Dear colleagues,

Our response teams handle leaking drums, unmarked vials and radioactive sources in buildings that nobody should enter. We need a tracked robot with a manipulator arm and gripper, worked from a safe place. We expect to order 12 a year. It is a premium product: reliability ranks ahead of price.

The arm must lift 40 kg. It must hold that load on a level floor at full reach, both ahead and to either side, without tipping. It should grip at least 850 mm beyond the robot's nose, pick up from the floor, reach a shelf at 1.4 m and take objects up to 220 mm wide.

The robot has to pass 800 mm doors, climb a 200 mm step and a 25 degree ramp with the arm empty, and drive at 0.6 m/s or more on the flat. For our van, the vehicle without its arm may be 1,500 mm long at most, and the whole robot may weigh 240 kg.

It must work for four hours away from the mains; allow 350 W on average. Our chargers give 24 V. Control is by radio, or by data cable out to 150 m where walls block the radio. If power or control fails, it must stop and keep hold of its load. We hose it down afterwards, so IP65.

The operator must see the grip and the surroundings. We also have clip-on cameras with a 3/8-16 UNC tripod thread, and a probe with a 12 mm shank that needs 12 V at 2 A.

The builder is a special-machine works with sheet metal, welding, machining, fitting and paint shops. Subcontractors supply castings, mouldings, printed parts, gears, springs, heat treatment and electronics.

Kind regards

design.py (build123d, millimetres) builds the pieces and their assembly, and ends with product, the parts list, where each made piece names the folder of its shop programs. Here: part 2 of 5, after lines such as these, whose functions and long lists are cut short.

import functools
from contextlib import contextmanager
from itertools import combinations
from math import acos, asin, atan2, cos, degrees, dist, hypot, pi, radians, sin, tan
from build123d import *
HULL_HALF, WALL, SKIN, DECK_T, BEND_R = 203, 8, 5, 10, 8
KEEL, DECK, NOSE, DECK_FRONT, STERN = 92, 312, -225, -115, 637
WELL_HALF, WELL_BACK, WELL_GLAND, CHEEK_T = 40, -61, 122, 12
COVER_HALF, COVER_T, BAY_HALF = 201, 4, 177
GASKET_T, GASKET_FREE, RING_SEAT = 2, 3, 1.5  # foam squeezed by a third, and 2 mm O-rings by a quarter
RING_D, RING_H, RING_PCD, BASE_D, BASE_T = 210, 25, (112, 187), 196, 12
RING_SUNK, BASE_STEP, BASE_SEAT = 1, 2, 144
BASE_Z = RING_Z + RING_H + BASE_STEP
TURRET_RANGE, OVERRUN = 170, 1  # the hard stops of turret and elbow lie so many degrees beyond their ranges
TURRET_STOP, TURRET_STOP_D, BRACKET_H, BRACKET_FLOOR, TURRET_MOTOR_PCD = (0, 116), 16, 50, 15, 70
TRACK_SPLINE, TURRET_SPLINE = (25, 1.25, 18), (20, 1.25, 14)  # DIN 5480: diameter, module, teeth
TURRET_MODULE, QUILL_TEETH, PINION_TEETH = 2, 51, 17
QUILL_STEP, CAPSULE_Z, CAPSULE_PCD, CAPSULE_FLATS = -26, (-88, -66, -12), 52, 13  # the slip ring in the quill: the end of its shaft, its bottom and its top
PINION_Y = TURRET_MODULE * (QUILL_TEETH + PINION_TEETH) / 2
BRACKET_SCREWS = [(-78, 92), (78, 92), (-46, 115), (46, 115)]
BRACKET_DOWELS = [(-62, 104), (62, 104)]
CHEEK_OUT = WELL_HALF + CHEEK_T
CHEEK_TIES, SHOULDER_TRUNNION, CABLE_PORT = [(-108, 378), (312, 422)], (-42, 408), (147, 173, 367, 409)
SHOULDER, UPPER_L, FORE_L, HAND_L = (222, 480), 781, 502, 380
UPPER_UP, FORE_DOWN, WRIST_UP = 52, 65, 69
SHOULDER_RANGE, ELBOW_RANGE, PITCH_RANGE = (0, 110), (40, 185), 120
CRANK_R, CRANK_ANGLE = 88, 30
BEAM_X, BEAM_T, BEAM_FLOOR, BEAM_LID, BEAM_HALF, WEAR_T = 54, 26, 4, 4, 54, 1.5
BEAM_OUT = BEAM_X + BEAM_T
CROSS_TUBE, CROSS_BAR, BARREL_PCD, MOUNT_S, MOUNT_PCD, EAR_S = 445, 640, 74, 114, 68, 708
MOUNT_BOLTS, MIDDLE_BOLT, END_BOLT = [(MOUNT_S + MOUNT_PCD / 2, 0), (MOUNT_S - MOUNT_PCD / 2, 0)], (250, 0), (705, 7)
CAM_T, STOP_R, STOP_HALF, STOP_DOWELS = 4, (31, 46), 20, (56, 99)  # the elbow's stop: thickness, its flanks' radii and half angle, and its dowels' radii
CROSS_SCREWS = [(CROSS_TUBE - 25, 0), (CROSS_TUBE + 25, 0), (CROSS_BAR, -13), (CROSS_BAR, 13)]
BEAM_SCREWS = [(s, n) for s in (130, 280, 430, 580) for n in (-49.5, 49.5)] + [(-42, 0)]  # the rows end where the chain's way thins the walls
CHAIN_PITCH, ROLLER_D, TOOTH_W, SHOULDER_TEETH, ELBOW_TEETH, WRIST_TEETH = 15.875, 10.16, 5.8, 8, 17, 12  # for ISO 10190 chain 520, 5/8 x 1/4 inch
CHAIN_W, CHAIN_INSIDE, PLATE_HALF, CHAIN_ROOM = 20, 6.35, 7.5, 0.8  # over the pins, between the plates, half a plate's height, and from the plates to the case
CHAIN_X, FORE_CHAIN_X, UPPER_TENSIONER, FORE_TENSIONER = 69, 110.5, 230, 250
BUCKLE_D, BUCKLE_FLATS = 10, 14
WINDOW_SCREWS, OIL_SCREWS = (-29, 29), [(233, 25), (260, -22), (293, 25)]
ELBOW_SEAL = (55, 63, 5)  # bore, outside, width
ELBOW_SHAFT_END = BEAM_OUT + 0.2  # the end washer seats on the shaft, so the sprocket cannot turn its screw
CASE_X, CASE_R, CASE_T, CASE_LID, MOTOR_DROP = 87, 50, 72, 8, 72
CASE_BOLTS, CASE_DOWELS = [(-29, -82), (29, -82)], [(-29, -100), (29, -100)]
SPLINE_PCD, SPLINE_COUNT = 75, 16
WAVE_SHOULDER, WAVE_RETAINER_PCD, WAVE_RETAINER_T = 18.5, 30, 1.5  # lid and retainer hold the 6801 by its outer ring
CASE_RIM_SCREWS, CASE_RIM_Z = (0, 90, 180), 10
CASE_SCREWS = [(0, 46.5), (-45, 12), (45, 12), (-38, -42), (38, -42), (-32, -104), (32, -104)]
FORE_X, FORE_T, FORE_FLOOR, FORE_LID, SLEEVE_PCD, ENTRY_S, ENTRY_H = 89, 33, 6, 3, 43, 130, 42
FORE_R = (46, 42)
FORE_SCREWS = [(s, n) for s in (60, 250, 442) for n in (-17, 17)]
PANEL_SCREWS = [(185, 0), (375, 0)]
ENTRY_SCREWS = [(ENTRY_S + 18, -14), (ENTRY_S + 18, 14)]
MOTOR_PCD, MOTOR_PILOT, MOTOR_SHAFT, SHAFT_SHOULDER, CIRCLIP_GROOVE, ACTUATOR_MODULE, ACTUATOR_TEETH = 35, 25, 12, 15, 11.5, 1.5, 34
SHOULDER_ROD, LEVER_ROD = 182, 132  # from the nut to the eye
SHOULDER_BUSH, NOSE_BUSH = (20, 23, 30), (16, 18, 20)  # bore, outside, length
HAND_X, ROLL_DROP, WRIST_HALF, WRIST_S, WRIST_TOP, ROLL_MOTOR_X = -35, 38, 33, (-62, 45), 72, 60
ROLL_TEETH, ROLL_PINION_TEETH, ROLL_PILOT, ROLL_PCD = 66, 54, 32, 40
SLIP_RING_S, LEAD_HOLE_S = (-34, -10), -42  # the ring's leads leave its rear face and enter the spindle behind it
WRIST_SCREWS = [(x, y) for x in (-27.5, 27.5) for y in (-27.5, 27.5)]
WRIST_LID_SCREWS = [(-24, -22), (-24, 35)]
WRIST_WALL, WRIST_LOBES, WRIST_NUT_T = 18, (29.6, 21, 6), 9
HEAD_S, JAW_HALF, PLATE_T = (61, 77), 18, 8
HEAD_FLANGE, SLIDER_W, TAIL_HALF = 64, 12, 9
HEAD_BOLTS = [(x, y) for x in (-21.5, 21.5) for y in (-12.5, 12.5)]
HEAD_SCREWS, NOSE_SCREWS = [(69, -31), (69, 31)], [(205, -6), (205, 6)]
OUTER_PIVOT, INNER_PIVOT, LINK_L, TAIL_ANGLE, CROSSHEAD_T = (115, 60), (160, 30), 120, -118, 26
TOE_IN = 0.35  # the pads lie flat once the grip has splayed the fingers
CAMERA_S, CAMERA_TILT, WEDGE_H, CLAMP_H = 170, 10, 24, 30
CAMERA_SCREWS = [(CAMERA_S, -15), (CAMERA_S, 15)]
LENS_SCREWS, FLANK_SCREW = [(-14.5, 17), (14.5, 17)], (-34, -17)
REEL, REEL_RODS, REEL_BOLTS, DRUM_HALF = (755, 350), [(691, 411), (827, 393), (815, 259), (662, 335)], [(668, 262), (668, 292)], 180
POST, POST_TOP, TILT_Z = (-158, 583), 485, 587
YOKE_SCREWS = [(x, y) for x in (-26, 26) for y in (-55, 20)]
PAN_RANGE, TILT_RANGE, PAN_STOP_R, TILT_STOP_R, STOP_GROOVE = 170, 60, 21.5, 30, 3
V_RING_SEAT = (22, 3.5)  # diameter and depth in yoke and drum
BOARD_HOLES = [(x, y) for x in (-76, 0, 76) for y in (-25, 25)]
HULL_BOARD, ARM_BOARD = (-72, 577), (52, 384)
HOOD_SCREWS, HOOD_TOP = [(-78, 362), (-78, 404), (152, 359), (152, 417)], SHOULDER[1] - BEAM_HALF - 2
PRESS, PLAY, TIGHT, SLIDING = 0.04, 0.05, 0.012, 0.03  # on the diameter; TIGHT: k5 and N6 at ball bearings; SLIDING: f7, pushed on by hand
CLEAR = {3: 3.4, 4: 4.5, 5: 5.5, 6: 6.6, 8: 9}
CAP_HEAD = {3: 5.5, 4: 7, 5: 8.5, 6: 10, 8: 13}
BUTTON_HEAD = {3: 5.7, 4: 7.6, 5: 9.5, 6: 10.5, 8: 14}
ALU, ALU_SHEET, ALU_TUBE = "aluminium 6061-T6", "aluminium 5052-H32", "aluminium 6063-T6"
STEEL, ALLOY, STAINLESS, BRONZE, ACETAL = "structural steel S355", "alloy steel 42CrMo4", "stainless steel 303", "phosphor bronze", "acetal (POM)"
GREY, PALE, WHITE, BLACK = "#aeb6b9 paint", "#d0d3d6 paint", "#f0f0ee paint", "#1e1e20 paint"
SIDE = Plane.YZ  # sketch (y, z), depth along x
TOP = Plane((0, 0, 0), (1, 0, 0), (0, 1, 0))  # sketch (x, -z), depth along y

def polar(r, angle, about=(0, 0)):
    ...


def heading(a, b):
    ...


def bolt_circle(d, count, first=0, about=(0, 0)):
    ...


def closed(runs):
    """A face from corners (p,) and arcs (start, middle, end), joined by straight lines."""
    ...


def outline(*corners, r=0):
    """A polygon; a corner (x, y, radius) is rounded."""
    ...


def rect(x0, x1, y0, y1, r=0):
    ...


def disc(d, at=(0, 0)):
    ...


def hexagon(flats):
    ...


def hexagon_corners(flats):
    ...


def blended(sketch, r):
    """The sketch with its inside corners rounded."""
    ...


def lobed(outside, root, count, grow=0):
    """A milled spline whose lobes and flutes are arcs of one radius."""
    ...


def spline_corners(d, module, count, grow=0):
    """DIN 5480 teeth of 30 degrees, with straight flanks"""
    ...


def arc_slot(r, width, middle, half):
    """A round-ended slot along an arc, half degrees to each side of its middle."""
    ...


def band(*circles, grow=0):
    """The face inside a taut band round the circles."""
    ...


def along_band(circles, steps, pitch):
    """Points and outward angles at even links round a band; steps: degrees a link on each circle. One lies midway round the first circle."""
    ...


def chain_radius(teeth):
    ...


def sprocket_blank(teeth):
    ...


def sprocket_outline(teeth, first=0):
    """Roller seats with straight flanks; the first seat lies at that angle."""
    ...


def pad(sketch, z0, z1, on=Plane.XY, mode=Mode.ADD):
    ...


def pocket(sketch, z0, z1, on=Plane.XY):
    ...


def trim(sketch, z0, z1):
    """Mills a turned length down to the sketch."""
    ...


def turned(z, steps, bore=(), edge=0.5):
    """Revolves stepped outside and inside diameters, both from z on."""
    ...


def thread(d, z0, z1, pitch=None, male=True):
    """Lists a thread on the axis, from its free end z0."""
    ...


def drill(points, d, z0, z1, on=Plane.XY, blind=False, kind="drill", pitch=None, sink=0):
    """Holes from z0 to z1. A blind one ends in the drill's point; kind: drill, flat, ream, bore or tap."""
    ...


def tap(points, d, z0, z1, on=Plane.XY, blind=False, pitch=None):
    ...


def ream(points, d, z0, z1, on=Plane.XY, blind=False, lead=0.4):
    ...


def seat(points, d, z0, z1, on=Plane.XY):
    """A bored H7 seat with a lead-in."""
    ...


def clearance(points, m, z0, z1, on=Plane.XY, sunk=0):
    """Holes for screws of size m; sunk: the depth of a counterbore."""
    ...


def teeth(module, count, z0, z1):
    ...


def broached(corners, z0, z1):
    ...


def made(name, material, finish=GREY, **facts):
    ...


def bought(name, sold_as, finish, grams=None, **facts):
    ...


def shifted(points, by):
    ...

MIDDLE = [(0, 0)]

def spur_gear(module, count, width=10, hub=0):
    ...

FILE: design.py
def actuator_rod(eye, pin, steps, hollow):
    with BuildPart() as part:
        turned(0, steps)
        drill(MIDDLE, 23.5, 0, hollow, blind=True)
        tap(MIDDLE, 26, 0, 15, blind=True, pitch=1.5)
        ream([(0, eye)], pin, steps[-1][0] / 2, -steps[-1][0] / 2, SIDE, lead=0)
    return part.part


@made("Shoulder rod", STAINLESS, "stainless steel")
def make_shoulder_rod():
    return actuator_rod(SHOULDER_ROD, SHOULDER_BUSH[1], [(39.8, SHOULDER_ROD + 18, 1.5)], 153)


@made("Nose rod", STAINLESS, "stainless steel")
def make_nose_rod():
    return actuator_rod(LEVER_ROD, NOSE_BUSH[1], [(39.8, LEVER_ROD - 27, 1.5), (30, LEVER_ROD + 15, 3)], 90.5)


@made("Trunnion pin", ALLOY, "zinc steel")
def make_trunnion_pin():
    with BuildPart() as part:  # screwed in with 80 Nm, its head takes the journal's moment
        turned(29.7, [(16 - PLAY, WELL_HALF), (20, CHEEK_OUT - 2.5, 1), (17.7, CHEEK_OUT), (26, CHEEK_OUT + 3)])
        thread(20, WELL_HALF, CHEEK_OUT - 2.5, 1.5)
        drill(MIDDLE, 10.2, CHEEK_OUT + 3, CHEEK_OUT - 7, blind=True)
        broached(hexagon_corners(10), CHEEK_OUT - 5, CHEEK_OUT + 3)
    return part.part


@made("Crank pin", ALLOY, "zinc steel")
def make_crank_pin():
    with BuildPart() as part:
        turned(-27, [(16 - PLAY, 16), (16 + PRESS, 24), (22, 28)])
    return part.part


# ======== Turret
QUILL_SCREWS = bolt_circle(60, 6, 30)


def base_screws():
    return [polar(RING_PCD[0] / 2, angle) for angle in (60, 90, 120, 240, 270, 300)]


@made("Turret base", ALU)
def make_turret_base():
    with BuildPart() as part:
        turned(-BASE_STEP - 4, [(90 - PLAY, -BASE_STEP), (BASE_SEAT, 0, 0), (BASE_D, BASE_T, 2)], [(76, 0), (42, BASE_T, 2)])
        clearance(base_screws(), 8, BASE_T, -BASE_STEP)
        clearance(QUILL_SCREWS, 8, BASE_T, 0)
    return part.part


@made("Turret dog", ALU)
def make_turret_dog():
    half = TURRET_STOP[1] * sin(radians(TURRET_RANGE + OVERRUN)) - TURRET_STOP_D / 2
    with BuildPart() as part:  # meets the pin in the deck at both ends of the turret's travel
        pad(outline((-half, -124, 3), (half, -124, 3), (half, -103, 4), (half + 10, -90), (-half - 10, -90), (-half, -103, 4)), 0, BASE_T)
        pocket(disc(BASE_D), 0, BASE_T)
    return part.part


@made("Turret quill", ALLOY, "steel")
def make_turret_quill():
    with BuildPart() as part:
        turned(-70, [(TURRET_MODULE * (QUILL_TEETH + 2), -42, 0), (76 - PLAY, 0)], [(80, -52, 2), (62, QUILL_STEP, 2), (42, 0, 2)])
        teeth(TURRET_MODULE, QUILL_TEETH, -70, -42)
        tap(bolt_circle(60, 6), 8, 0, -16, blind=True)
        tap(bolt_circle(CAPSULE_PCD, 3, 30), 3, QUILL_STEP, QUILL_STEP + 7, blind=True)
    return part.part


@made("Turret pinion", ALLOY, "steel")
def make_turret_pinion():
    with BuildPart() as part:  # runs between two bearings of its own, so the gearmotor's shaft gives torque alone
        turned(0, [(25 - SLIDING, 12), (28.5, 13, 0), (TURRET_MODULE * (PINION_TEETH + 2), 42, 0), (28.5, 43, 0), (25 + TIGHT, 55)], [(17.5, 55)])
        teeth(TURRET_MODULE, PINION_TEETH, 13, 42)
        broached(spline_corners(*TURRET_SPLINE, PLAY), 0, 55)
    return part.part


@made("Turret motor bracket", ALU, "aluminium")
def make_turret_motor_bracket():
    pinion = (0, PINION_Y)
    with BuildPart() as part:
        pad(outline((-42, 32), (-16, 32, 11), (-16, -12, 4), (16, -12, 4), (16, 32, 11), (42, 32), (90, 80), (90, 104), (50, 130), (-50, 130), (-90, 104), (-90, 80), r=8), 0, BRACKET_H)
        pocket(band(*[(0, y, CAPSULE_FLATS / 2 + 0.3) for y in (-20, 4)]), 0, BRACKET_H)  # the fork holds the slip ring's shaft still
        pocket(outline((-100, -20), (100, -20), (100, 72), (38, 72, 12), (38, 102, 14), (-38, 102, 14), (-38, 72, 12), (-100, 72)), BRACKET_FLOOR, BRACKET_H)
        seat([pinion], 47 - TIGHT, BRACKET_FLOOR, 3)
        drill([pinion], 40, 3, 0, kind="bore")
        clearance(bolt_circle(TURRET_MOTOR_PCD, 4, 45, pinion), 6, BRACKET_FLOOR, 0, sunk=7)
        tap(BRACKET_SCREWS, 6, BRACKET_H, BRACKET_H - 14, blind=True)
        ream(BRACKET_DOWELS, 8, BRACKET_H, BRACKET_H - 9, blind=True)
        drill([TURRET_STOP], TURRET_STOP_D + 0.1, BRACKET_H, BRACKET_H - 14, blind=True)
    return part.part


def cheek_blank(*ports):
    y, z = SHOULDER
    foot = BASE_Z + BASE_T
    pad(outline((-128, foot, 6), (182, foot, 5), (190, 366, 6), (275, 366, 20), (345, 425, 18), (y + 18, z + 62, 40), (y - 48, 500, 10), (125, 500, 40), (-128, 398, 10)), 0, CHEEK_T)
    for opening in (disc(44, (y, z - MOTOR_DROP)), *ports):
        pocket(opening, 0, CHEEK_T)
    seat([SHOULDER], 42 - TIGHT, CHEEK_T, 0)
    tap([SHOULDER_TRUNNION], 20, CHEEK_T, 0, pitch=1.5)
    ream(shifted(CASE_DOWELS, SHOULDER), 8, CHEEK_T, 0)
    tap(shifted(CASE_BOLTS, SHOULDER), 8, CHEEK_T, 0)
    clearance(CHEEK_TIES, 8, CHEEK_T, 0)


@made("Right cheek", ALU)
def make_right_cheek():
    with BuildPart() as part:
        cheek_blank(disc(14, (109, 421)))
    return part.part


@made("Left cheek", ALU)
def make_left_cheek():
    with BuildPart() as part:
        cheek_blank(rect(*CABLE_PORT, 10))
        drill([(130, 435)], 8, CHEEK_T, 0)
        tap(shifted(BOARD_HOLES, ARM_BOARD) + HOOD_SCREWS, 3, CHEEK_T, 0)
    return part.part


@made("Cheek tie", STAINLESS, "#4b4a45 paint")
def make_cheek_tie():
    with BuildPart() as part:
        turned(-WELL_HALF, [(22, WELL_HALF)])
        for way in (-1, 1):
            tap(MIDDLE, 8, way * WELL_HALF, way * (WELL_HALF - 16), blind=True)
    return part.part


def hood_outline(inset):
    """The hood's rim, which lies on the cheek all round."""
    return outline((-88 + inset, 351 + inset), (176 - inset, 351 + inset), (176 - inset, HOOD_TOP - inset), (-60 + 0.2 * inset, HOOD_TOP - inset), (-88 + inset, 413 - 0.7 * inset))


@made("Board hood", "PA12")
def make_board_hood():
    def shell(wall, back):
        plan = outline((-90 + wall, back), (180, back), (180, 22 - wall), (125 - wall / 3, 58 - wall), (-76 + wall, 58 - wall))
        section = outline((340, back), (430, back), (430 - wall, 12), (412 - wall, 68), (340, 68))
        return Solid.extrude(Plane.XZ.offset(-435) * plan, (0, -100, 0)) & Solid.extrude(SIDE.offset(-100) * section, (300, 0, 0)) & Solid.extrude(hood_outline(wall), (0, 0, 70))
    with BuildPart() as part:
        add(shell(0, GASKET_T))
        add(shell(2.5, 1), mode=Mode.SUBTRACT)
        for p in HOOD_SCREWS:
            pad(disc(12, p), GASKET_T, 58)
        add(shell(0, GASKET_T), mode=Mode.INTERSECT)
        clearance(HOOD_SCREWS, 3, 58, 0, sunk=36)
    return part.part


@made("Hood gasket", "foam", "black foam")  # closed-cell EPDM
def make_hood_gasket():
    with BuildPart() as part:
        pad(hood_outline(-0.5), 0, GASKET_FREE)
        for opening in (hood_outline(4.5), disc(27, SHOULDER_TRUNNION)):
            pocket(opening, 0, GASKET_FREE)
        for p in HOOD_SCREWS:
            pad(disc(18, p) & hood_outline(0), 0, GASKET_FREE)
        drill(HOOD_SCREWS, 8, GASKET_FREE, 0)
    return part.part


# ======== Gear cases at the shoulder: the right one drives the elbow, the left one the wrist
SPLINE_SCREWS, WAVE_RETAINER_SCREWS = bolt_circle(SPLINE_PCD, SPLINE_COUNT), bolt_circle(WAVE_RETAINER_PCD, 3, 90)


def case_outline():
    return band((0, 0, CASE_R), (-30, -102, 10), (30, -102, 10))


@made("Gear case", ALU)
def make_gear_case():
    motor = (0, -MOTOR_DROP)
    with BuildPart() as part:
        pad(case_outline(), 0, CASE_T)
        pocket(disc(86), 56, CASE_T)
        pocket(disc(70, motor), 56, CASE_T)
        pocket(band(*[(*p, 8.5) for p in CASE_BOLTS]), 56, CASE_T)
        pocket(disc(66), 14, CASE_T)
        pocket(disc(34), 0, CASE_T)  # leaves a lip for the O-ring round the beam's bush
        pocket(disc(42.6, motor), 0, 48)
        drill(MIDDLE, 85, 56, 42, kind="bore")
        seat(MIDDLE, 47 - TIGHT, 14, 2)
        drill([motor], MOTOR_PILOT, 56, 48, kind="bore")
        clearance(bolt_circle(MOTOR_PCD, 4, 45, motor), 4, 56, 48, sunk=4)
        clearance(CASE_BOLTS, 8, 56, 0, sunk=12)
        ream(CASE_DOWELS, 8, 0, 14, blind=True)
        tap(SPLINE_SCREWS, 4, 42, 32, blind=True)
        tap(CASE_SCREWS, 3, CASE_T, CASE_T - 9, blind=True)
        for angle in CASE_RIM_SCREWS:
            tap([(0, CASE_RIM_Z)], 3, CASE_R, CASE_R - 9, SIDE.rotated((0, 0, angle)), blind=True)
    return part.part


@made("Gear case lid", ALU)
def make_gear_case_lid():
    with BuildPart() as part:
        pad(case_outline(), 0, CASE_LID)
        pocket(disc(40, (0, -MOTOR_DROP)), 0, CASE_LID)
        pocket(disc(WAVE_SHOULDER), 0, 5.5)
        seat(MIDDLE, 21 - TIGHT, 0, 5)
        clearance(CASE_SCREWS, 3, 0, CASE_LID)
        tap(WAVE_RETAINER_SCREWS, 3, 0, 5.3, blind=True)
        tap(MIDDLE, 4, CASE_LID, 5.5)  # greasing plug
    return part.part


@made("Wave bearing retainer", "stainless steel 304", "stainless steel")
def make_wave_bearing_retainer():
    with BuildPart() as part:  # takes the wave generator's pull into its cup
        pad(disc(38), -WAVE_RETAINER_T, 0)
        pocket(disc(WAVE_SHOULDER), -WAVE_RETAINER_T, 0)
        clearance(WAVE_RETAINER_SCREWS, 3, 0, -WAVE_RETAINER_T)
    return part.part


@made("Gear case foot", ALU)
def make_gear_case_foot():
    with BuildPart() as part:
        pad(rect(-40, 40, -112, -64, 8), 0, CASE_X - CHEEK_OUT)
        pocket(band((0, -MOTOR_DROP, 22), (0, 0, 22)), 0, CASE_X - CHEEK_OUT)
        clearance(CASE_BOLTS, 8, CASE_X - CHEEK_OUT, 0)
        ream(CASE_DOWELS, 8, CASE_X - CHEEK_OUT, 0)
    return part.part


@made("Motor gear", ALLOY, "steel")
def make_motor_gear():
    return spur_gear(1, 64)


@made("Reducer gear", ALLOY, "steel")
def make_reducer_gear():
    return spur_gear(1, 80)


# ======== Upper arm: x runs from the shoulder to the elbow, y toward the lower edge
def chain_wheels(first, second, length):
    return [(0, 0, chain_radius(first)), (length, 0, chain_radius(second))]


def chain_rollers(first, second, length):
    return along_band(chain_wheels(first, second, length), [360 / first, 360 / second], CHAIN_PITCH)


def chain_phases(first, second, length):
    """The angle of one roller on each of the two sprockets."""
    rollers = chain_rollers(first, second, length)
    return rollers[0][1], max(rollers)[1]


UPPER_CHAIN, FORE_CHAIN = (SHOULDER_TEETH, ELBOW_TEETH, UPPER_L), (WRIST_TEETH, WRIST_TEETH, FORE_L)
CRANK = polar(CRANK_R, -CRANK_ANGLE)
STOP_ANGLE = heading((UPPER_L, 0), END_BOLT)
STOP_PINS = [polar(r, STOP_ANGLE, (UPPER_L, 0)) for r in STOP_DOWELS]
BEAM_BOLTS = {1: [MOUNT_BOLTS[0], MIDDLE_BOLT, END_BOLT], -1: [*MOUNT_BOLTS, MIDDLE_BOLT]}


def beam_outline():
    return band((0, 0, 48), (110, -34, BEAM_HALF - 34), (UPPER_L, 0, BEAM_HALF), (110, 34, BEAM_HALF - 34))


def beam(way):
    """A chain case that opens outward: way is 1 on the left and -1 on the right. A window in one edge lets a spanner in to the turnbuckle."""
    floor, top, edge = way * BEAM_FLOOR, way * BEAM_T, -way * BEAM_HALF
    crank = band((*CRANK, 21), (CRANK[0] + 45, -30, 12), (CRANK[0] - 45, -28, 12))
    ear = Pos(EAR_S, 0) * outline((-15, -45), (-7, -66, 6), (7, -66, 6), (15, -45))
    with BuildPart() as part:
        pad(blended(beam_outline() + crank + ear, 10), 0, top)
        pocket(band((0, 0, 31), (120, 0, 31.5)), floor, top)
        pocket(band((135, 0, 44), (UPPER_L, 0, 45.5)), floor, top)
        pocket(band(*chain_wheels(*UPPER_CHAIN), grow=PLATE_HALF + CHAIN_ROOM), floor, top)
        pocket(Pos(UPPER_TENSIONER, edge) * rect(-22, 22, -12, 12), floor, top)
        pad(band((CROSS_TUBE - 25, 0, 10), (CROSS_TUBE + 25, 0, 10)), floor, top)
        pad(band((CROSS_BAR, -13, 9), (CROSS_BAR, 13, 9)), floor, top)
        for p in BEAM_BOLTS[way]:
            pad(disc(17, p), floor, top)
        if way < 0:
            pad(band(*[(*p, 9) for p in STOP_PINS]), floor, top)
            ream(STOP_PINS, 10, top, top + 18, blind=True)
            tap([END_BOLT], 5, top, top + 14, blind=True)
        seat(MIDDLE, 23, floor, 0)
        drill([(UPPER_L, 0)], 62, floor, 0, kind="bore")
        ream([CRANK], 20, top, 0)
        drill(bolt_circle(BARREL_PCD, 6, 0, (UPPER_L, 0)), CLEAR[4], floor, 0, sink=9)
        clearance(CROSS_SCREWS + [(EAR_S, -58)], 6, top, 0)
        tap(BEAM_BOLTS[way], 8, top, 0)
        tap(BEAM_SCREWS, 4, top, top - way * 10, blind=True)
        tap([(UPPER_TENSIONER + s, -top / 2) for s in WINDOW_SCREWS], 4, edge, edge + way * 10, TOP)
    return part.part


@made("Left beam", ALU)
def make_left_beam():
    return beam(1)


@made("Right beam", ALU)
def make_right_beam():
    return beam(-1)


def beam_cover(way):
    with BuildPart() as part:
        pad(beam_outline(), 0, BEAM_LID)
        seat(MIDDLE, 28, BEAM_LID, 0)
        seat([(UPPER_L, 0)], 57 if way > 0 else ELBOW_SEAL[1], BEAM_LID, 0)
        clearance(BEAM_SCREWS, 4, BEAM_LID, 0)
        clearance(CROSS_SCREWS, 6, BEAM_LID, 0)
        clearance(BEAM_BOLTS[way], 8, BEAM_LID, 0)
        tap(OIL_SCREWS, 3, BEAM_LID, 0)  # oiling holes over the chain's strands
        if way < 0:
            clearance([END_BOLT], 5, BEAM_LID, 0)
            ream(STOP_PINS, 10, BEAM_LID, 0)
    return part.part


@made("Beam cover", ALU)
def make_beam_cover():
    return beam_cover(1)


@made("Right beam cover", ALU)
def make_right_beam_cover():
    return beam_cover(-1)


@made("Wear plate", ALU_SHEET)
def make_wear_plate():
    with BuildPart() as part:  # lies on the beam's inner face, where it passes the turret's cheek
        pad(band((0, 0, 42), (*CRANK, 21), (*MOUNT_BOLTS[0], 15)), 0, WEAR_T)
        for opening in (disc(50), disc(21, CRANK), disc(11, MOUNT_BOLTS[0]), outline((50, -12), (92, -28), (132, -3), (50, 14), r=5)):
            pocket(opening, 0, WEAR_T)
    return part.part


@made("Side camera mount", ALU)
def make_side_camera_mount():
    with BuildPart() as part:  # takes the quick-release side camera
        turned(0, [(88, 6, 1), (48, 13, 2)])
        clearance(bolt_circle(MOUNT_PCD, 2), 8, 6, 0)
        tap(MIDDLE, 9.525, 13, 0, pitch=1.5875)  # 3/8-16 UNC tripod thread
    return part.part


@made("Tensioner cover", ALU)
def make_tensioner_cover():
    with BuildPart() as part:
        pad(rect(-36, 36, WEAR_T - BEAM_T / 2, BEAM_T / 2 + BEAM_LID, 3), 0, 12)
        clearance([(s, 0) for s in WINDOW_SCREWS], 4, 12, 0)
    return part.part


@made("Shoulder shaft", ALLOY, "steel")
def make_shoulder_shaft():
    a, b = CHAIN_X - TOOTH_W / 2, CHAIN_X + TOOTH_W / 2
    with BuildPart() as part:
        turned(WELL_HALF, [(20 + TIGHT, 58.3), (21.5, a, 0), (sprocket_blank(SHOULDER_TEETH), b, 0), (21.5, BEAM_OUT - 0.3), (25 + TIGHT, CASE_X + 29)])
        trim(sprocket_outline(SHOULDER_TEETH), a, b)
        trim(hexagon(22 + PRESS / 2), CASE_X + 15, CASE_X + 29)
    return part.part


@made("Shoulder pin", ALLOY, "blackened steel")
def make_shoulder_pin():
    half = BEAM_X + BEAM_T - 0.2
    with BuildPart() as part:
        turned(-half, [(20 - PLAY, half, 1)])
    return part.part


@made("Pin sleeve", ALU, BLACK)
def make_pin_sleeve():
    with BuildPart() as part:
        turned(20.2, [(26, BEAM_X - WEAR_T)], [(20, BEAM_X - WEAR_T)])
    return part.part


@made("Cross tube", ALU, "#b9bab0 paint")
def make_cross_tube():
    with BuildPart() as part:
        turned(-BEAM_X, [(64, BEAM_X)], [(36, BEAM_X)])
        for way in (-1, 1):
            tap(bolt_circle(50, 2), 6, way * BEAM_X, way * (BEAM_X - 12), blind=True)
            drill(MIDDLE, 14, way * 32, way * 16, SIDE)
    return part.part


@made("Cross bar", ALU, BLACK)
def make_cross_bar():
    with BuildPart() as part:
        pad(rect(-10, 10, -22, 22, 3), -BEAM_X, BEAM_X)
        for way in (-1, 1):
            tap([(0, -13), (0, 13)], 6, way * BEAM_X, way * (BEAM_X - 12), blind=True)
    return part.part


@made("Elbow barrel", ALU, BLACK)
def make_elbow_barrel():
    end = BEAM_X + BEAM_FLOOR - 0.5
    with BuildPart() as part:
        turned(-end, [(62 - PLAY, -BEAM_X), (84, BEAM_X), (62 - PLAY, end)], [(55 - TIGHT, -40), (49, 30), (55 - TIGHT, end)])
        for way in (-1, 1):
            tap(bolt_circle(BARREL_PCD, 6), 4, way * BEAM_X, way * (BEAM_X - 10), blind=True)
    return part.part


@made("Elbow sleeve", ALLOY, "zinc steel")
def make_elbow_sleeve():
    a, b, face = -CHAIN_X - TOOTH_W / 2, -CHAIN_X + TOOTH_W / 2, CAM_T - FORE_X
    with BuildPart() as part:
        turned(-FORE_X - FORE_FLOOR, [(30 - PLAY, face), (ELBOW_SEAL[0], a, 1), (sprocket_blank(ELBOW_TEETH), b, 0), (40, -55), (35 + TIGHT, 42), (32.6, 45), (35, 55, 1)], [(23, 55)])
        thread(35, 55, 45, 1.5)
        trim(sprocket_outline(ELBOW_TEETH, chain_phases(*UPPER_CHAIN)[1] - UPPER_UP - FORE_DOWN), a, b)
        tap(bolt_circle(SLEEVE_PCD, 6), 8, face, face + 12, blind=True)
        ream(bolt_circle(SLEEVE_PCD, 6, 30), 6, face, face + 11, blind=True)
    return part.part


@made("Elbow cam", STEEL, "zinc steel")
def make_elbow_cam():
    start, end = (angle + STOP_ANGLE - 180 + way * (OVERRUN + STOP_HALF) for angle, way in zip(ELBOW_RANGE, (-1, 1)))
    arc = lambda r, a, b: tuple(polar(r, angle) for angle in (a, (a + b) / 2, b))
    with BuildPart() as part:  # clamped between sleeve and forearm; the stop stands in its gap
        pad(closed([arc(STOP_R[0] - 1, start, end), arc(STOP_R[1], end, start + 360)]), 0, CAM_T)
        drill(MIDDLE, 30.4, CAM_T, 0)
        clearance(bolt_circle(SLEEVE_PCD, 6), 8, CAM_T, 0)
        ream(bolt_circle(SLEEVE_PCD, 6, 30), 6, CAM_T, 0)
    return part.part


@made("Elbow stop", STEEL)
def make_elbow_stop():
    x, half = polar(STOP_R[1] + 5, STOP_HALF)
    with BuildPart() as part:
        pad(outline((0, 0), (x, -half, 4), (STOP_DOWELS[1] + 12, -11, 8), (STOP_DOWELS[1] + 12, 11, 8), (x, half, 4)), 0, CAM_T)
        pocket(disc(2 * STOP_R[0]), 0, CAM_T)
        ream([(r, 0) for r in STOP_DOWELS], 10, 0, CAM_T)
        drill([(dist((UPPER_L, 0), END_BOLT), 0)], CLEAR[5], CAM_T, 0, sink=11.2)
    return part.part


@made("Elbow shaft", ALLOY, "steel")
def make_elbow_shaft():
    a, b, end = -FORE_CHAIN_X - TOOTH_W / 2, -FORE_CHAIN_X + TOOTH_W / 2, ELBOW_SHAFT_END
    with BuildPart() as part:
        turned(a, [(sprocket_blank(WRIST_TEETH), b, 0), (27, -FORE_X - FORE_FLOOR - 2), (20 - PLAY, end)])
        trim(sprocket_outline(WRIST_TEETH), a, b)
        trim(hexagon(16.9), 57, end)
        tap(MIDDLE, 8, end, end - 16, blind=True)
    return part.part


@made("Elbow sprocket", ALLOY, "steel")
def make_elbow_sprocket():
    a, b = CHAIN_X - TOOTH_W / 2, CHAIN_X + TOOTH_W / 2
    with BuildPart() as part:
        turned(57, [(34, a), (sprocket_blank(ELBOW_TEETH), b, 0), (34, BEAM_OUT)], [(16.8, BEAM_OUT, 0)])
        trim(sprocket_outline(ELBOW_TEETH, chain_phases(*UPPER_CHAIN)[1] - UPPER_UP - FORE_DOWN - chain_phases(*FORE_CHAIN)[0]), a, b)
        broached(hexagon_corners(17), 57, BEAM_OUT)
    return part.part


@made("Camera mount", ALU)
def make_camera_mount():
    with BuildPart() as part:  # closes the left beam and takes the quick-release elbow camera
        turned(-3.5, [(57 + 2 * PRESS, 0), (62, 4), (48, 13, 2), (26, 26, 1.5)], [(38, 9), (0, 26)])
        tap(MIDDLE, 9.525, 26, 17, blind=True, pitch=1.5875)  # 3/8-16 UNC tripod thread; blind, so the beam stays shut with the camera off
    return part.part


# ======== Forearm: x runs from the elbow to the wrist
HOUSING_SCREWS, CAP_SCREWS = bolt_circle(61, 8, 22.5), bolt_circle(36, 4, 20)


def fore_outline():
    return band((0, 0, FORE_R[0]), (FORE_L, 0, FORE_R[1]))

@made("Forearm", ALU)
def make_forearm():
    wrist = (FORE_L, 0)
    with BuildPart() as part:
        pad(fore_outline(), -FORE_T, 0)
        pocket(band((0, 0, 40.5), (*wrist, chain_radius(WRIST_TEETH) + PLATE_HALF + CHAIN_ROOM)), -FORE_T, -FORE_FLOOR)
        for p in FORE_SCREWS:
            pad(disc(9, p), -FORE_T, -FORE_FLOOR)
        drill(MIDDLE, 30, -FORE_FLOOR, 0, kind="bore")
        drill([wrist], 53, -FORE_FLOOR, 0, kind="bore")
        clearance(bolt_circle(SLEEVE_PCD, 6), 8, -FORE_FLOOR, 0)
        ream(bolt_circle(SLEEVE_PCD, 6, 30), 6, -FORE_FLOOR, 0)  # the dowels carry the elbow's torque, 93 MPa at 430 Nm
        drill([(ENTRY_S, 0)], 20, -FORE_FLOOR, 0, sink=22)
        tap(shifted(HOUSING_SCREWS, wrist) + PANEL_SCREWS, 4, -FORE_FLOOR, 0)
        clearance(ENTRY_SCREWS, 4, -FORE_FLOOR, 0)
        tap(FORE_SCREWS, 3, -FORE_T, -FORE_T + 9, blind=True)
    return part.part


@made("Forearm cover", ALU)
def make_forearm_cover():
    with BuildPart() as part:
        pad(fore_outline(), 0, FORE_LID)
        seat([(0, 0), (FORE_L, 0)], 56, FORE_LID, 0)
        clearance(FORE_SCREWS, 3, FORE_LID, 0)
    return part.part


@made("Forearm panel", ALU)
def make_forearm_panel():
    with BuildPart() as part:
        pad(rect(165, 400, -34, 34, 16), 0, 6)
        clearance(PANEL_SCREWS, 4, 6, 0)
    return part.part


@made("Forearm bumper", "rubber NBR", "#161616 rubber")
def make_forearm_bumper():
    with BuildPart() as part:
        pad(rect(-5, 5, -15, 15, 2), 0, 3)
    return part.part


@made("Cable entry", ALU)
def make_cable_entry():
    with BuildPart() as part:
        pad(rect(ENTRY_S - 22, ENTRY_S + 25, -20, 20, 7), 0, ENTRY_H + 12)
        pocket(rect(ENTRY_S - 17, ENTRY_S + 12, -13, 13, 8.5), 0, ENTRY_H + 9)
        tap([(0, ENTRY_H)], 12, ENTRY_S - 22, ENTRY_S - 16, SIDE, pitch=1.5)
        tap(ENTRY_SCREWS, 4, 0, 9, blind=True)
    return part.part


@made("Elbow cap", ALU, "#3c3d3c paint")
def make_elbow_cap():
    with BuildPart() as part:
        turned(-FORE_LID, [(56 + 2 * PRESS, 0), (60, 5, 1)])
        tap(MIDDLE, 8, 5, -FORE_LID)  # greasing plug
        tap(CAP_SCREWS, 3, 5, -FORE_LID)  # for the puller that draws the cap
    return part.part


@made("Wrist cap", ALU)
def make_wrist_cap():
    with BuildPart() as part:
        turned(-FORE_LID, [(56 + 2 * PRESS, 0), (64, 3), (58, 22, 2.5)], [(50, 18, 1), (0, 22)])
    return part.part


@made("Wrist bearing housing", ALU)
def make_wrist_bearing_housing():
    with BuildPart() as part:
        turned(-10, [(53 - PLAY, 0), (72, 10), (53, 20)], [(47 - PRESS, 2), (42, 8), (47 - PRESS, 20)])  # R7, for taper cups in aluminium
        clearance(HOUSING_SCREWS, 4, 10, 0)
    return part.part


WRIST_FACE = HAND_X - WRIST_HALF
WRIST_SPLINE = (WRIST_FACE - 0.3, WRIST_FACE + WRIST_WALL - 1)


@made("Wrist shaft", ALLOY, "zinc steel")
def make_wrist_shaft():
    a, b, neck, end = -FORE_CHAIN_X - TOOTH_W / 2, -FORE_CHAIN_X + TOOTH_W / 2, WRIST_SPLINE[1], WRIST_FACE + WRIST_WALL + WRIST_NUT_T
    with BuildPart() as part:  # 70 MPa on the spline at 250 Nm; its nut holds the hand on and sets the bearings
        turned(a, [(sprocket_blank(WRIST_TEETH), b, 0), (36, -FORE_X - 10), (30 + TIGHT, neck), (15.6, neck + 2), (17, end)], [(13, end)])
        thread(17, end, neck + 2, 1)
        trim(sprocket_outline(WRIST_TEETH, chain_phases(*FORE_CHAIN)[1] + WRIST_UP), a, b)
        trim(lobed(*WRIST_LOBES), *WRIST_SPLINE)
    return part.part


# ======== Wrist: z runs forward along the roll axis, y up
@made("Wrist body", ALU)
def make_wrist_body():
    back, front = WRIST_S
    with BuildPart() as part:
        pad(rect(-WRIST_HALF, WRIST_HALF, -WRIST_HALF, WRIST_HALF), back, front)
        pad(outline((-WRIST_HALF, -32), (20, -32, 4), (20, 45, 4), (-WRIST_HALF, 45)), WRIST_HALF, WRIST_TOP, TOP)
        pocket(disc(55), back, front)
        pocket(rect(-15, 15, -26, 39, 5.2), 20, WRIST_TOP, TOP)
        pocket(Pos(ROLL_DROP, 0) * Rot(0, 0, 180 / WRIST_LOBES[2]) * lobed(*WRIST_LOBES, PLAY / 2), -WRIST_HALF, WRIST_WALL - WRIST_HALF, SIDE)
        seat(MIDDLE, 58 - TIGHT, front, front - 7)
        seat(MIDDLE, 58 - TIGHT, back, back + 7)
        tap(WRIST_SCREWS, 4, back, back + 11, blind=True)
        tap(WRIST_LID_SCREWS, 4, WRIST_TOP, WRIST_TOP - 9, TOP, blind=True)
        tap([(0, 55)], 12, -45, -38, pitch=1)
        drill([(50, 12)], 6, 20, 15, SIDE)
    return part.part


@made("Wrist lid", ALU)
def make_wrist_lid():
    with BuildPart() as part:
        pad(rect(-WRIST_HALF, 20, -32, 45, 4), 0, 3)
        clearance(WRIST_LID_SCREWS, 4, 3, 0)
    return part.part


def roll_case_outline():
    return outline((-37.5, -37.5), (36, -37.5), (91, -29), (91, 29), (36, 37.5), (-37.5, 37.5), r=6)


@made("Roll plate", ALU)
def make_roll_plate():
    motor = (ROLL_MOTOR_X, 0)
    with BuildPart() as part:
        pad(roll_case_outline(), 0, 6)
        pocket(disc(53), 0, 6)
        pocket(disc(24, motor), 0, 6)
        seat([motor], ROLL_PILOT, 6, 3.5)
        clearance(WRIST_SCREWS, 4, 6, 0)
        drill(bolt_circle(ROLL_PCD, 4, 45, motor), CLEAR[5], 0, 6, sink=11.2)
    return part.part


@made("Roll gear cover", ALU)
def make_roll_gear_cover():
    with BuildPart() as part:
        pad(roll_case_outline(), -26, 0)
        pad(disc(64), -28, -26)
        pocket(disc(ROLL_TEETH + 4), -19.5, 0)
        pocket(disc(ROLL_PINION_TEETH + 3.5, (ROLL_MOTOR_X, 0)), -19.5, 0)
        clearance(WRIST_SCREWS, 4, -26, 0, sunk=5)
    return part.part


@made("Roll spindle", STAINLESS, "stainless steel")
def make_roll_spindle():
    back, front = WRIST_S
    with BuildPart() as part:
        turned(back - 5, [(16 - PLAY, back), (45 + TIGHT, front), (48, 49), (62, HEAD_S[0], 1)], [(0, -48), (38, HEAD_S[0] - RING_SEAT, 0), (42, HEAD_S[0], 0)])
        tap(bolt_circle(30, 3), 5, back, back + 9, blind=True)
        tap(HEAD_BOLTS, 5, HEAD_S[0], HEAD_S[0] - 8, blind=True)
        drill([(0, -LEAD_HOLE_S)], 10, 22.5, 18, TOP)
        drill([(0, -55)], 7, 31, 18, TOP)
    return part.part


@made("Roll gear", ALLOY, "steel")
def make_roll_gear():
    with BuildPart() as part:
        turned(0, [(ROLL_TEETH + 2, 10, 0), (48, 19)], [(16, 19)])
        teeth(1, ROLL_TEETH, 0, 10)
        clearance(bolt_circle(30, 3), 5, 0, 19)
    return part.part


@made("Roll pinion", ALLOY, "steel")
def make_roll_pinion():
    return spur_gear(1, ROLL_PINION_TEETH, hub=6)


# ======== Gripper: x runs forward from the pitch axis, z up
JAW_PIN_SEAT = 8 - PRESS / 2  # a press fit; circlips lock the jaws' pins, and the gripper's plates those of the crosshead


@made("Gripper head", ALU)
def make_gripper_head():
    back, front = HEAD_S
    with BuildPart() as part:
        pad(bar := rect(-38, 38, -JAW_HALF - 0.5, JAW_HALF + 0.5), back, front, SIDE)
        pad(blended(bar + disc(47), 4), back, HEAD_FLANGE, SIDE)  # shuts the spindle's mouth on an O-ring
        pocket(disc(27), front - 1.5, front, SIDE)  # clears the crosshead's lock nut
        drill(MIDDLE, 14, front, back, SIDE)
        clearance(HEAD_BOLTS, 5, front, back, SIDE, sunk=6)
        clearance(bolt_circle(26, 4, 45), 3, front, back, SIDE, sunk=5)
        for way in (-1, 1):
            tap(HEAD_SCREWS, 6, way * (JAW_HALF + 0.5), way * 6, blind=True)
    return part.part


@made("Gripper nose", ALU)
def make_gripper_nose():
    with BuildPart() as part:
        pad(rect(188, 212, -12, 12, 2), -JAW_HALF - 0.5, JAW_HALF + 0.5)
        ream(MIDDLE, 10, 188, 199, SIDE, blind=True)
        for way in (-1, 1):
            tap(NOSE_SCREWS, 5, way * (JAW_HALF + 0.5), way * 8.5, blind=True)
    return part.part


@made("Gripper plate", ALU)
def make_gripper_plate():
    with BuildPart() as part:
        pad(outline((62, -38, 2), (88, -38), (112, -80, 11), (172, -38), (214, -15, 4), (214, 15, 4), (172, 38), (112, 80, 11), (88, 38), (62, 38, 2), r=10), 0, PLATE_T)
        pocket(rect(50, HEAD_FLANGE + 0.5, -19, 19, 1), 0, PLATE_T)
        ream([(s, way * t) for s, t in (OUTER_PIVOT, INNER_PIVOT) for way in (-1, 1)], JAW_PIN_SEAT, PLATE_T, 0)
        clearance(HEAD_SCREWS, 6, PLATE_T, 0)
        clearance(NOSE_SCREWS, 5, PLATE_T, 0)
        tap(CAMERA_SCREWS, 3, PLATE_T, 0)
    return part.part


@made("Crosshead", "aluminium 7075-T6", "aluminium")
def make_crosshead():
    with BuildPart() as part:
        pad(rect(-34, 34, -JAW_HALF, JAW_HALF, 1), -8, 8, SIDE)
        for way in (-1, 1):
            pocket(rect(way * 11.5, way * 45, -TAIL_HALF - 0.8, TAIL_HALF + 0.8, 3.2), -8, 8, SIDE)
        ream(MIDDLE, 18, 8, -8, SIDE)
        ream([(0, -CROSSHEAD_T), (0, CROSSHEAD_T)], JAW_PIN_SEAT, JAW_HALF, -JAW_HALF)
    return part.part


@made("Slide block", BRONZE, "bronze")
def make_slide_block():
    side, half = (SLIDER_W - 2 * PLAY) / 2, TAIL_HALF + 0.6
    with BuildPart() as part:  # turns on the crosshead's pin and slides, greased, in the link's slot: 24 MPa on both at 3.5 kN
        pad(rect(-side, side, -side, side, 2), -half, half)
        ream(MIDDLE, 8 + PLAY, half, -half)
    return part.part


def link_blank(half_width, fork):
    pad(band((0, 0, half_width), (LINK_L, 0, half_width)), -JAW_HALF, JAW_HALF)
    pocket(rect(LINK_L - fork, LINK_L + 20, -8.2, 8.2, 4.2), -half_width, half_width, TOP)
    ream(MIDDLE, 8 + PLAY, JAW_HALF, -JAW_HALF)
    ream([(LINK_L, 0)], JAW_PIN_SEAT, JAW_HALF, -JAW_HALF)


@made("Outer link", "aluminium 7075-T6")
def make_outer_link():
    with BuildPart() as part:
        pad(Rot(0, 0, TAIL_ANGLE) * outline((0, -9), (28, -16, 10), (46, -12, 3), (46, 10.5, 3.5), (30, 15, 10), (12, 15, 8.5), (-12, 39)), -TAIL_HALF, TAIL_HALF)
        pocket(Rot(0, 0, TAIL_ANGLE) * band((30, 0, SLIDER_W / 2), (55, 0, SLIDER_W / 2)), -TAIL_HALF, TAIL_HALF)
        link_blank(10, 18)
    return part.part


@made("Inner link", "aluminium 7075-T6", BLACK)
def make_inner_link():
    with BuildPart() as part:
        link_blank(9, 50)
    return part.part


FINGER_PIN, FINGER_FACE, FINGER_L = (OUTER_PIVOT[0] - INNER_PIVOT[0], OUTER_PIVOT[1] - INNER_PIVOT[1]), -9.9, 104
JAW_LEDGES, JAW_LEDGE_SCREWS = {1: 70.5, -1: 93.5}, [(-5.5, -5), (5.5, -5)]  # left and right: staggered, so that the jaws shut with their ledges on


@made("Finger", "aluminium 7075-T6")
def make_finger():
    with BuildPart() as part:
        pad(band((0, 0, -FINGER_FACE), (FINGER_L - 5, FINGER_FACE + 5 - (FINGER_L - 5) * tan(radians(TOE_IN)), 5), (*FINGER_PIN, 10)), -JAW_HALF, JAW_HALF)
        pocket(band((27, 4, 8), (54, 0.2, 4.2)), -JAW_HALF, JAW_HALF)
        for way in (-1, 1):
            pocket(outline((12, -20), (12, 12, 8), (-33, 18), (-33, 50), (-70, 50), (-70, -20)), way * 8, way * JAW_HALF)
        ream([(0, 0), FINGER_PIN], 8 + PLAY, 8, -8)
        for way, along in JAW_LEDGES.items():  # both rows, so that one finger serves left and right
            tap(shifted(JAW_LEDGE_SCREWS, (along, 0)), 4, -way * JAW_HALF, way * (9 - JAW_HALF), blind=True)
    return part.part


@made("Jaw pad", "rubber NBR", "#161616 rubber")
def make_jaw_pad():
    with BuildPart() as part:
        pad(rect(13, FINGER_L, -JAW_HALF, JAW_HALF, 5), 0, 3)
    return part.part


@made("Jaw ledge", "stainless steel 304", "stainless steel")
def make_jaw_ledge():
    with BuildPart() as part:  # reaches 10 past the pad, under a drum's rim; its relief clears the other finger
        pad(rect(-10.5, 10.5, FINGER_FACE - 13, 0, 3), 0, 4)
        pocket(rect(-11, 11, FINGER_FACE - 14, FINGER_FACE - 1.5), 0, 0.5)
        clearance(JAW_LEDGE_SCREWS, 4, 4, 0)
    return part.part


@made("Camera wedge", ALU, BLACK)
def make_camera_wedge():
    rise = 30 * tan(radians(CAMERA_TILT))
    with BuildPart() as part:
        pad(outline((-30, 0), (30, 0), (30, rise - WEDGE_H), (-30, -rise - WEDGE_H)), -20, 20, TOP)
        clearance(shifted(CAMERA_SCREWS, (-CAMERA_S, 0)), 3, 0, WEDGE_H + 1)
    return part.part


@made("Camera housing", ALU, WHITE)
def make_camera_housing():
    with BuildPart() as part:
        pad(rect(-20, 20, 0, 32, 3), -45, 45, SIDE)
        drill([(0, 17)], 19, 45, -28, SIDE, blind=True)
        drill([(0, 17)], 6, -45, -29, SIDE)
        tap(LENS_SCREWS, 3, 45, 40, SIDE, blind=True)
        for way in (-1, 1):
            tap([FLANK_SCREW], 3, way * 20, way * 15, TOP, blind=True)
        clearance(shifted(CAMERA_SCREWS, (-CAMERA_S, 0)), 3, 33, -1, Plane.XY.rotated((0, -CAMERA_TILT, 0)), sunk=13)
    return part.part


@made("Tool clamp", ALU, "#85867e paint")
def make_tool_clamp():
    with BuildPart() as part:  # holds the shank of a probe
        pad(rect(100, 185, -22, 22, 5), -CLAMP_H, 0)
        drill([(0, -CLAMP_H / 2)], 12.2, 185, 140, SIDE, blind=True)
        tap([(152, 0)], 6, -CLAMP_H, 11 - CLAMP_H)
        clearance(CAMERA_SCREWS, 3, -CLAMP_H, 0, sunk=CLAMP_H - 18)
    return part.part


# ======== Camera post
POST_H = POST_TOP - DECK - GASKET_T - COVER_T


@made("Camera post", ALU, PALE)
def make_camera_post():
    with BuildPart() as part:
        turned(0, [(70, 12, 1.5), (62, 22, 3), (42, POST_H - 45), (50, POST_H, 1)], [(36, RING_SEAT, 0), (30, POST_H - 30, 0), (36, POST_H)])
        pocket(arc_slot(PAN_STOP_R, 3.6, -90, PAN_RANGE), POST_H - STOP_GROOVE, POST_H)  # for the yoke's stop pin
        tap(bolt_circle(54, 3), 5, 0, 9, blind=True)
    return part.part


@made("Camera yoke", ALU, WHITE)
def make_camera_yoke():
    foot = POST_TOP + 1 - TILT_Z
    with BuildPart() as part:  # z runs to the robot's right from the pan axis
        pad(rect(-30, 30, foot, 25, 4), -16, 22)
        pocket(rect(-22, 22, foot + 12, 22, 8.5), -10, 22)
        pocket(disc(V_RING_SEAT[0]), foot, foot + V_RING_SEAT[1], TOP)
        seat(MIDDLE, 36, -10, -16)
        ream(MIDDLE, 14, foot + V_RING_SEAT[1], foot + 12, TOP)
        ream([(PAN_STOP_R, 0)], 3, foot, foot + 7, TOP, blind=True)
        ream([(0, -TILT_STOP_R)], 3, -16, -10)
        tap(YOKE_SCREWS, 3, 22, 14, blind=True)
    return part.part


@made("Yoke lid", ALU, WHITE)
def make_yoke_lid():
    with BuildPart() as part:
        pad(rect(-30, 30, POST_TOP + 1 - TILT_Z, 25, 4), 0, 2)
        clearance(YOKE_SCREWS, 3, 2, 0)
    return part.part


@made("Camera drum", ALU, WHITE)
def make_camera_drum():
    with BuildPart() as part:
        turned(0, [(86, 40, 2)], [V_RING_SEAT, (14, 11), (68, 40)])
        pocket(arc_slot(TILT_STOP_R, 3.6, -90, TILT_RANGE), 0, STOP_GROOVE)  # for the yoke's stop pin
        drill([(0, 23)], 19, -43, -31, SIDE)
        tap(bolt_circle(76, 3), 3, 40, 32, blind=True)
    return part.part


@made("Drum lid", ALU, WHITE)
def make_drum_lid():
    with BuildPart() as part:
        pad(disc(84), 0, 2)
        clearance(bolt_circle(76, 3), 3, 2, 0)
        tap(MIDDLE, 3, 2, 0)  # port for the leak test
    return part.part


# ======== Tether reel
@made("Reel cheek", ALU)
def make_reel_cheek():
    with BuildPart() as part:
        pad(outline((644, 335), (682, 426), (842, 406), (829, 245), (700, 228), (654, 246), r=8), 0, WALL)
        seat([REEL], 32 - TIGHT, WALL, 0)
        clearance(REEL_RODS + REEL_BOLTS, 8, WALL, 0)
        tap(bolt_circle(84, 3, 0, REEL), 6, WALL, 0)
    return part.part


@made("Reel rod", ALU)
def make_reel_rod():
    with BuildPart() as part:
        pad(disc(22), -HULL_HALF, HULL_HALF)
        for way in (-1, 1):
            tap(MIDDLE, 8, way * HULL_HALF, way * (HULL_HALF - 16), blind=True)
    return part.part


@made("Reel core", ALU_TUBE, "aluminium")
def make_reel_core():
    with BuildPart() as part:
        turned(-DRUM_HALF, [(70, DRUM_HALF)], [(64, DRUM_HALF)], edge=0)
    return part.part


@made("Reel flange", ALU)
def make_reel_flange():
    with BuildPart() as part:
        turned(DRUM_HALF - 12, [(63.8, DRUM_HALF), (136, DRUM_HALF + 4), (23.5, HULL_HALF), (20 + TIGHT, HULL_HALF + WALL)])
        drill([(48, 0)], 6, DRUM_HALF + 4, DRUM_HALF)
        tap(MIDDLE, 6, HULL_HALF + WALL, HULL_HALF - 4, blind=True)  # takes the arbor that winds the tether in
    return part.part


@made("Reel cap", ALU)
def make_reel_cap():
    with BuildPart() as part:
        turned(0, [(104, 6, 1), (54, 12, 2)], [(28, 2), (0, 12)])
        clearance(bolt_circle(84, 3, 180), 6, 6, 0)
        tap(MIDDLE, 8, 12, 2)  # its plug comes out for the winding arbor
    return part.part


# ======== Standard parts
def screw(kind, d, length):
    name = f"{kind} screw M{d}x{length}"
    standard = {"Cap": "ISO4762", "Button": "ISO7380", "Countersunk": "ISO10642", "Set": "ISO4026"}[kind]

    @bought(name, f"{standard} M{d}x{length}", "#4a4b4d zinc flake steel")
    def make_screw():
        head = {"Cap": [(d / 2, 0), (CAP_HEAD[d] / 2, 0), (CAP_HEAD[d] / 2, d)],
                "Button": [(d / 2, 0), (BUTTON_HEAD[d] / 2, 0), (BUTTON_HEAD[d] / 2, 0.1 * d), (0.42 * d, 0.55 * d)],
                "Countersunk": [(d / 2, -0.62 * d), (1.12 * d, 0)], "Set": [(d / 2, 0)]}[kind]
        top, tip = head[-1][1], min(0.12 * d, 0.6)
        with BuildPart() as part:
            revolve(Plane.XZ * outline((0, -length), (d / 2 - tip, -length), (d / 2, tip - length), *head, (0, top)), Axis.Z)
            pocket(hexagon({"Cap": 0.8, "Set": 0.5}.get(kind, 0.62) * d), top - 0.45 * d, top)
        return part.part
    return name


@bought("Hex screw M16x20", "ISO4017 M16x20", "zinc steel")
def make_hex_screw():
    with BuildPart() as part:
        turned(-20, [(16, 0, 1), (28, 10, 0)])
        trim(hexagon(24), 0, 10)
    return part.part


def thin_nut(d, flats, height, pitch=""):
    @bought(f"Thin nut M{d}", f"ISO4035 M{d}{pitch}", "zinc steel")
    def make_thin_nut():
        with BuildPart() as part:
            pad(hexagon(flats), 0, height)
            pocket(disc(d), 0, height)
        return part.part
    return f"Thin nut M{d}"


def round_part(name, sold_as, finish, z, steps, bore=(), grams=None, edge=0, threaded=None, **facts):
    """A bought part that is round all over."""
    @bought(name, sold_as, finish, grams, **facts)
    def make_round_part():
        with BuildPart() as part:
            turned(z, steps, bore, edge)
            if threaded:
                thread(*threaded)
        return part.part
    return name


def dowel(d, length):
    return round_part(f"Dowel {d}x{length}", f"ISO2338 {d}x{length}", "stainless steel", 0, [(d, length)], edge=d / 10)


def grooved(z, end):
    """The sliding seat of a keyed gear, with the square groove for its circlip (DIN 471) at z."""
    return (MOTOR_SHAFT - SLIDING, z, 0), (CIRCLIP_GROOVE, z + 1.1), (MOTOR_SHAFT - SLIDING, end, 0)


@bought("Circlip 12", "circlip DIN 471 12 x 1", "blackened steel", flexible=True)
def make_circlip():
    with BuildPart() as part:
        pad(disc(MOTOR_SHAFT + 4), 0, 1)
        for opening in (disc(CIRCLIP_GROOVE), rect(-MOTOR_SHAFT, 0, -1, 1)):
            pocket(opening, 0, 1)
    return part.part


@bought("Circlip 8", "circlip DIN 471 8 x 0.8, stainless", "stainless steel", flexible=True)
def make_small_circlip():
    with BuildPart() as part:
        pad(disc(11), 0, 0.8)
        for opening in (disc(7.6), rect(-8, 0, -1, 1)):
            pocket(opening, 0, 0.8)
    return part.part


def jaw_pin(length):
    """A pin with a circlip's groove at each end."""
    end = length / 2
    return round_part(f"Jaw pin 8x{length}", f"pin 8 m6 x {length}, stainless, with grooves for two circlips 8 x 0.8", "stainless steel",
                      -end, [(8, 0.5 - end, 0.5), (8, 1 - end), (7.6, 1.9 - end), (8, end - 1.9), (7.6, end - 1), (8, end - 0.5), (8, end, 0.5)])


BEARINGS = {"6004": (20, 42, 12), "6005": (25, 47, 12), "6801": (12, 21, 5), "6804": (20, 32, 7), "6809": (45, 58, 7), "6816": (80, 100, 10),
            "3204": (20, 47, 20.6), "3907": (35, 55, 15), "ZKLN1242": (12, 42, 25)}


def bearing_rings(code):
    bore, outside, width = BEARINGS[code]
    split = round(bore + 0.32 * (outside - bore), 1)
    sold_as = f"BEARING {code}" if code == "6801" else f"sealed ball bearing {code}-2RS {bore} x {outside} x {width}"  # the gear cases are greased through their open 6801
    return (round_part(f"Bearing {code} inner", sold_as, "steel", 0, [(split, width)], [(bore, width)]),
            round_part(f"Bearing {code} outer", sold_as, "steel", 0, [(outside, width)], [(split + 0.6, width)]))


def bush(bore, outside, length, flange):
    """Its shank runs from z = 0 down."""
    return round_part(f"Bush {bore}x{length}", f"flanged plain bearing, PTFE-lined bronze, {bore} x {outside} x {length}", "bronze",
                      -length, [(outside + 0.07, 0), (outside + 5, flange)], [(bore + PLAY, flange)], material=BRONZE)


def eye_bush(bore, outside, length):
    return round_part(f"Eye bush {bore}", f"plain bearing, PTFE-lined bronze, {bore} x {outside} x {length}", "bronze",
                      -length / 2, [(outside + 0.07, length / 2)], [(bore + PLAY, length / 2)], material=BRONZE)


def panel_nut(d, pitch):
    @bought(f"Panel nut M{d}", f"panel nut M{d} x {pitch}", "nickel")
    def make_panel_nut():
        with BuildPart() as part:
            pad(hexagon(d + 4), 0, 3)
            pocket(disc(d), 0, 3)
            thread(d, 0, 3, pitch, False)
        return part.part
    return f"Panel nut M{d}"


def chain(name, sizes, buckle_s):
    """A chain whose ends are riveted to the eyes of a turnbuckle, which lies at buckle_s in the lower strand and never reaches a sprocket."""
    places = [p for p, _ in chain_rollers(*sizes)]
    gap = sorted((p for p in places if p[1] > 0), key=lambda p: abs(p[0] - buckle_s))[:6 + len(places) % 2]
    rollers, half = [p for p in places if p not in gap], dist(min(gap), max(gap)) / 2

    @bought(name, f"roller chain 520, heavy series with X-rings, 36 kN breaking load, {len(rollers) + 1} links, closed by an M{BUCKLE_D} x 1.25 turnbuckle of class 10.9 with lock nuts",
            "blackened steel", 16 * len(rollers) + 110)
    def make_chain():
        wheels, buckle = chain_wheels(*sizes), Pos(*min(gap)) * Rot(0, 0, heading(min(gap), max(gap))) * Pos(half, 0)
        plates = Face(band(*wheels, grow=PLATE_HALF).outer_wire(), [band(*wheels, grow=-PLATE_HALF).outer_wire()]) - buckle * rect(4 - half, half - 4, -8, 8)
        rod = Plane(buckle * Location(SIDE))
        with BuildPart() as part:
            add([Solid.make_cylinder(ROLLER_D / 2, CHAIN_INSIDE, Plane((*p, -CHAIN_INSIDE / 2))) for p in rollers]
                + [Solid.extrude(Pos(0, 0, z) * plates.face(), (0, 0, (CHAIN_W - CHAIN_INSIDE) / 2)) for z in (-CHAIN_W / 2, CHAIN_INSIDE / 2)])
            pad(disc(BUCKLE_D), -half, half, rod)
            pad(hexagon(BUCKLE_FLATS), -17, 17, rod)
            for way in (-1, 1):
                pad(hexagon(BUCKLE_FLATS), way * 17.5, way * 22.5, rod)
                pad(rect(-7, 7, -6, 6), way * (half - 12), way * (half + 7), rod)
        return part.part
    return name
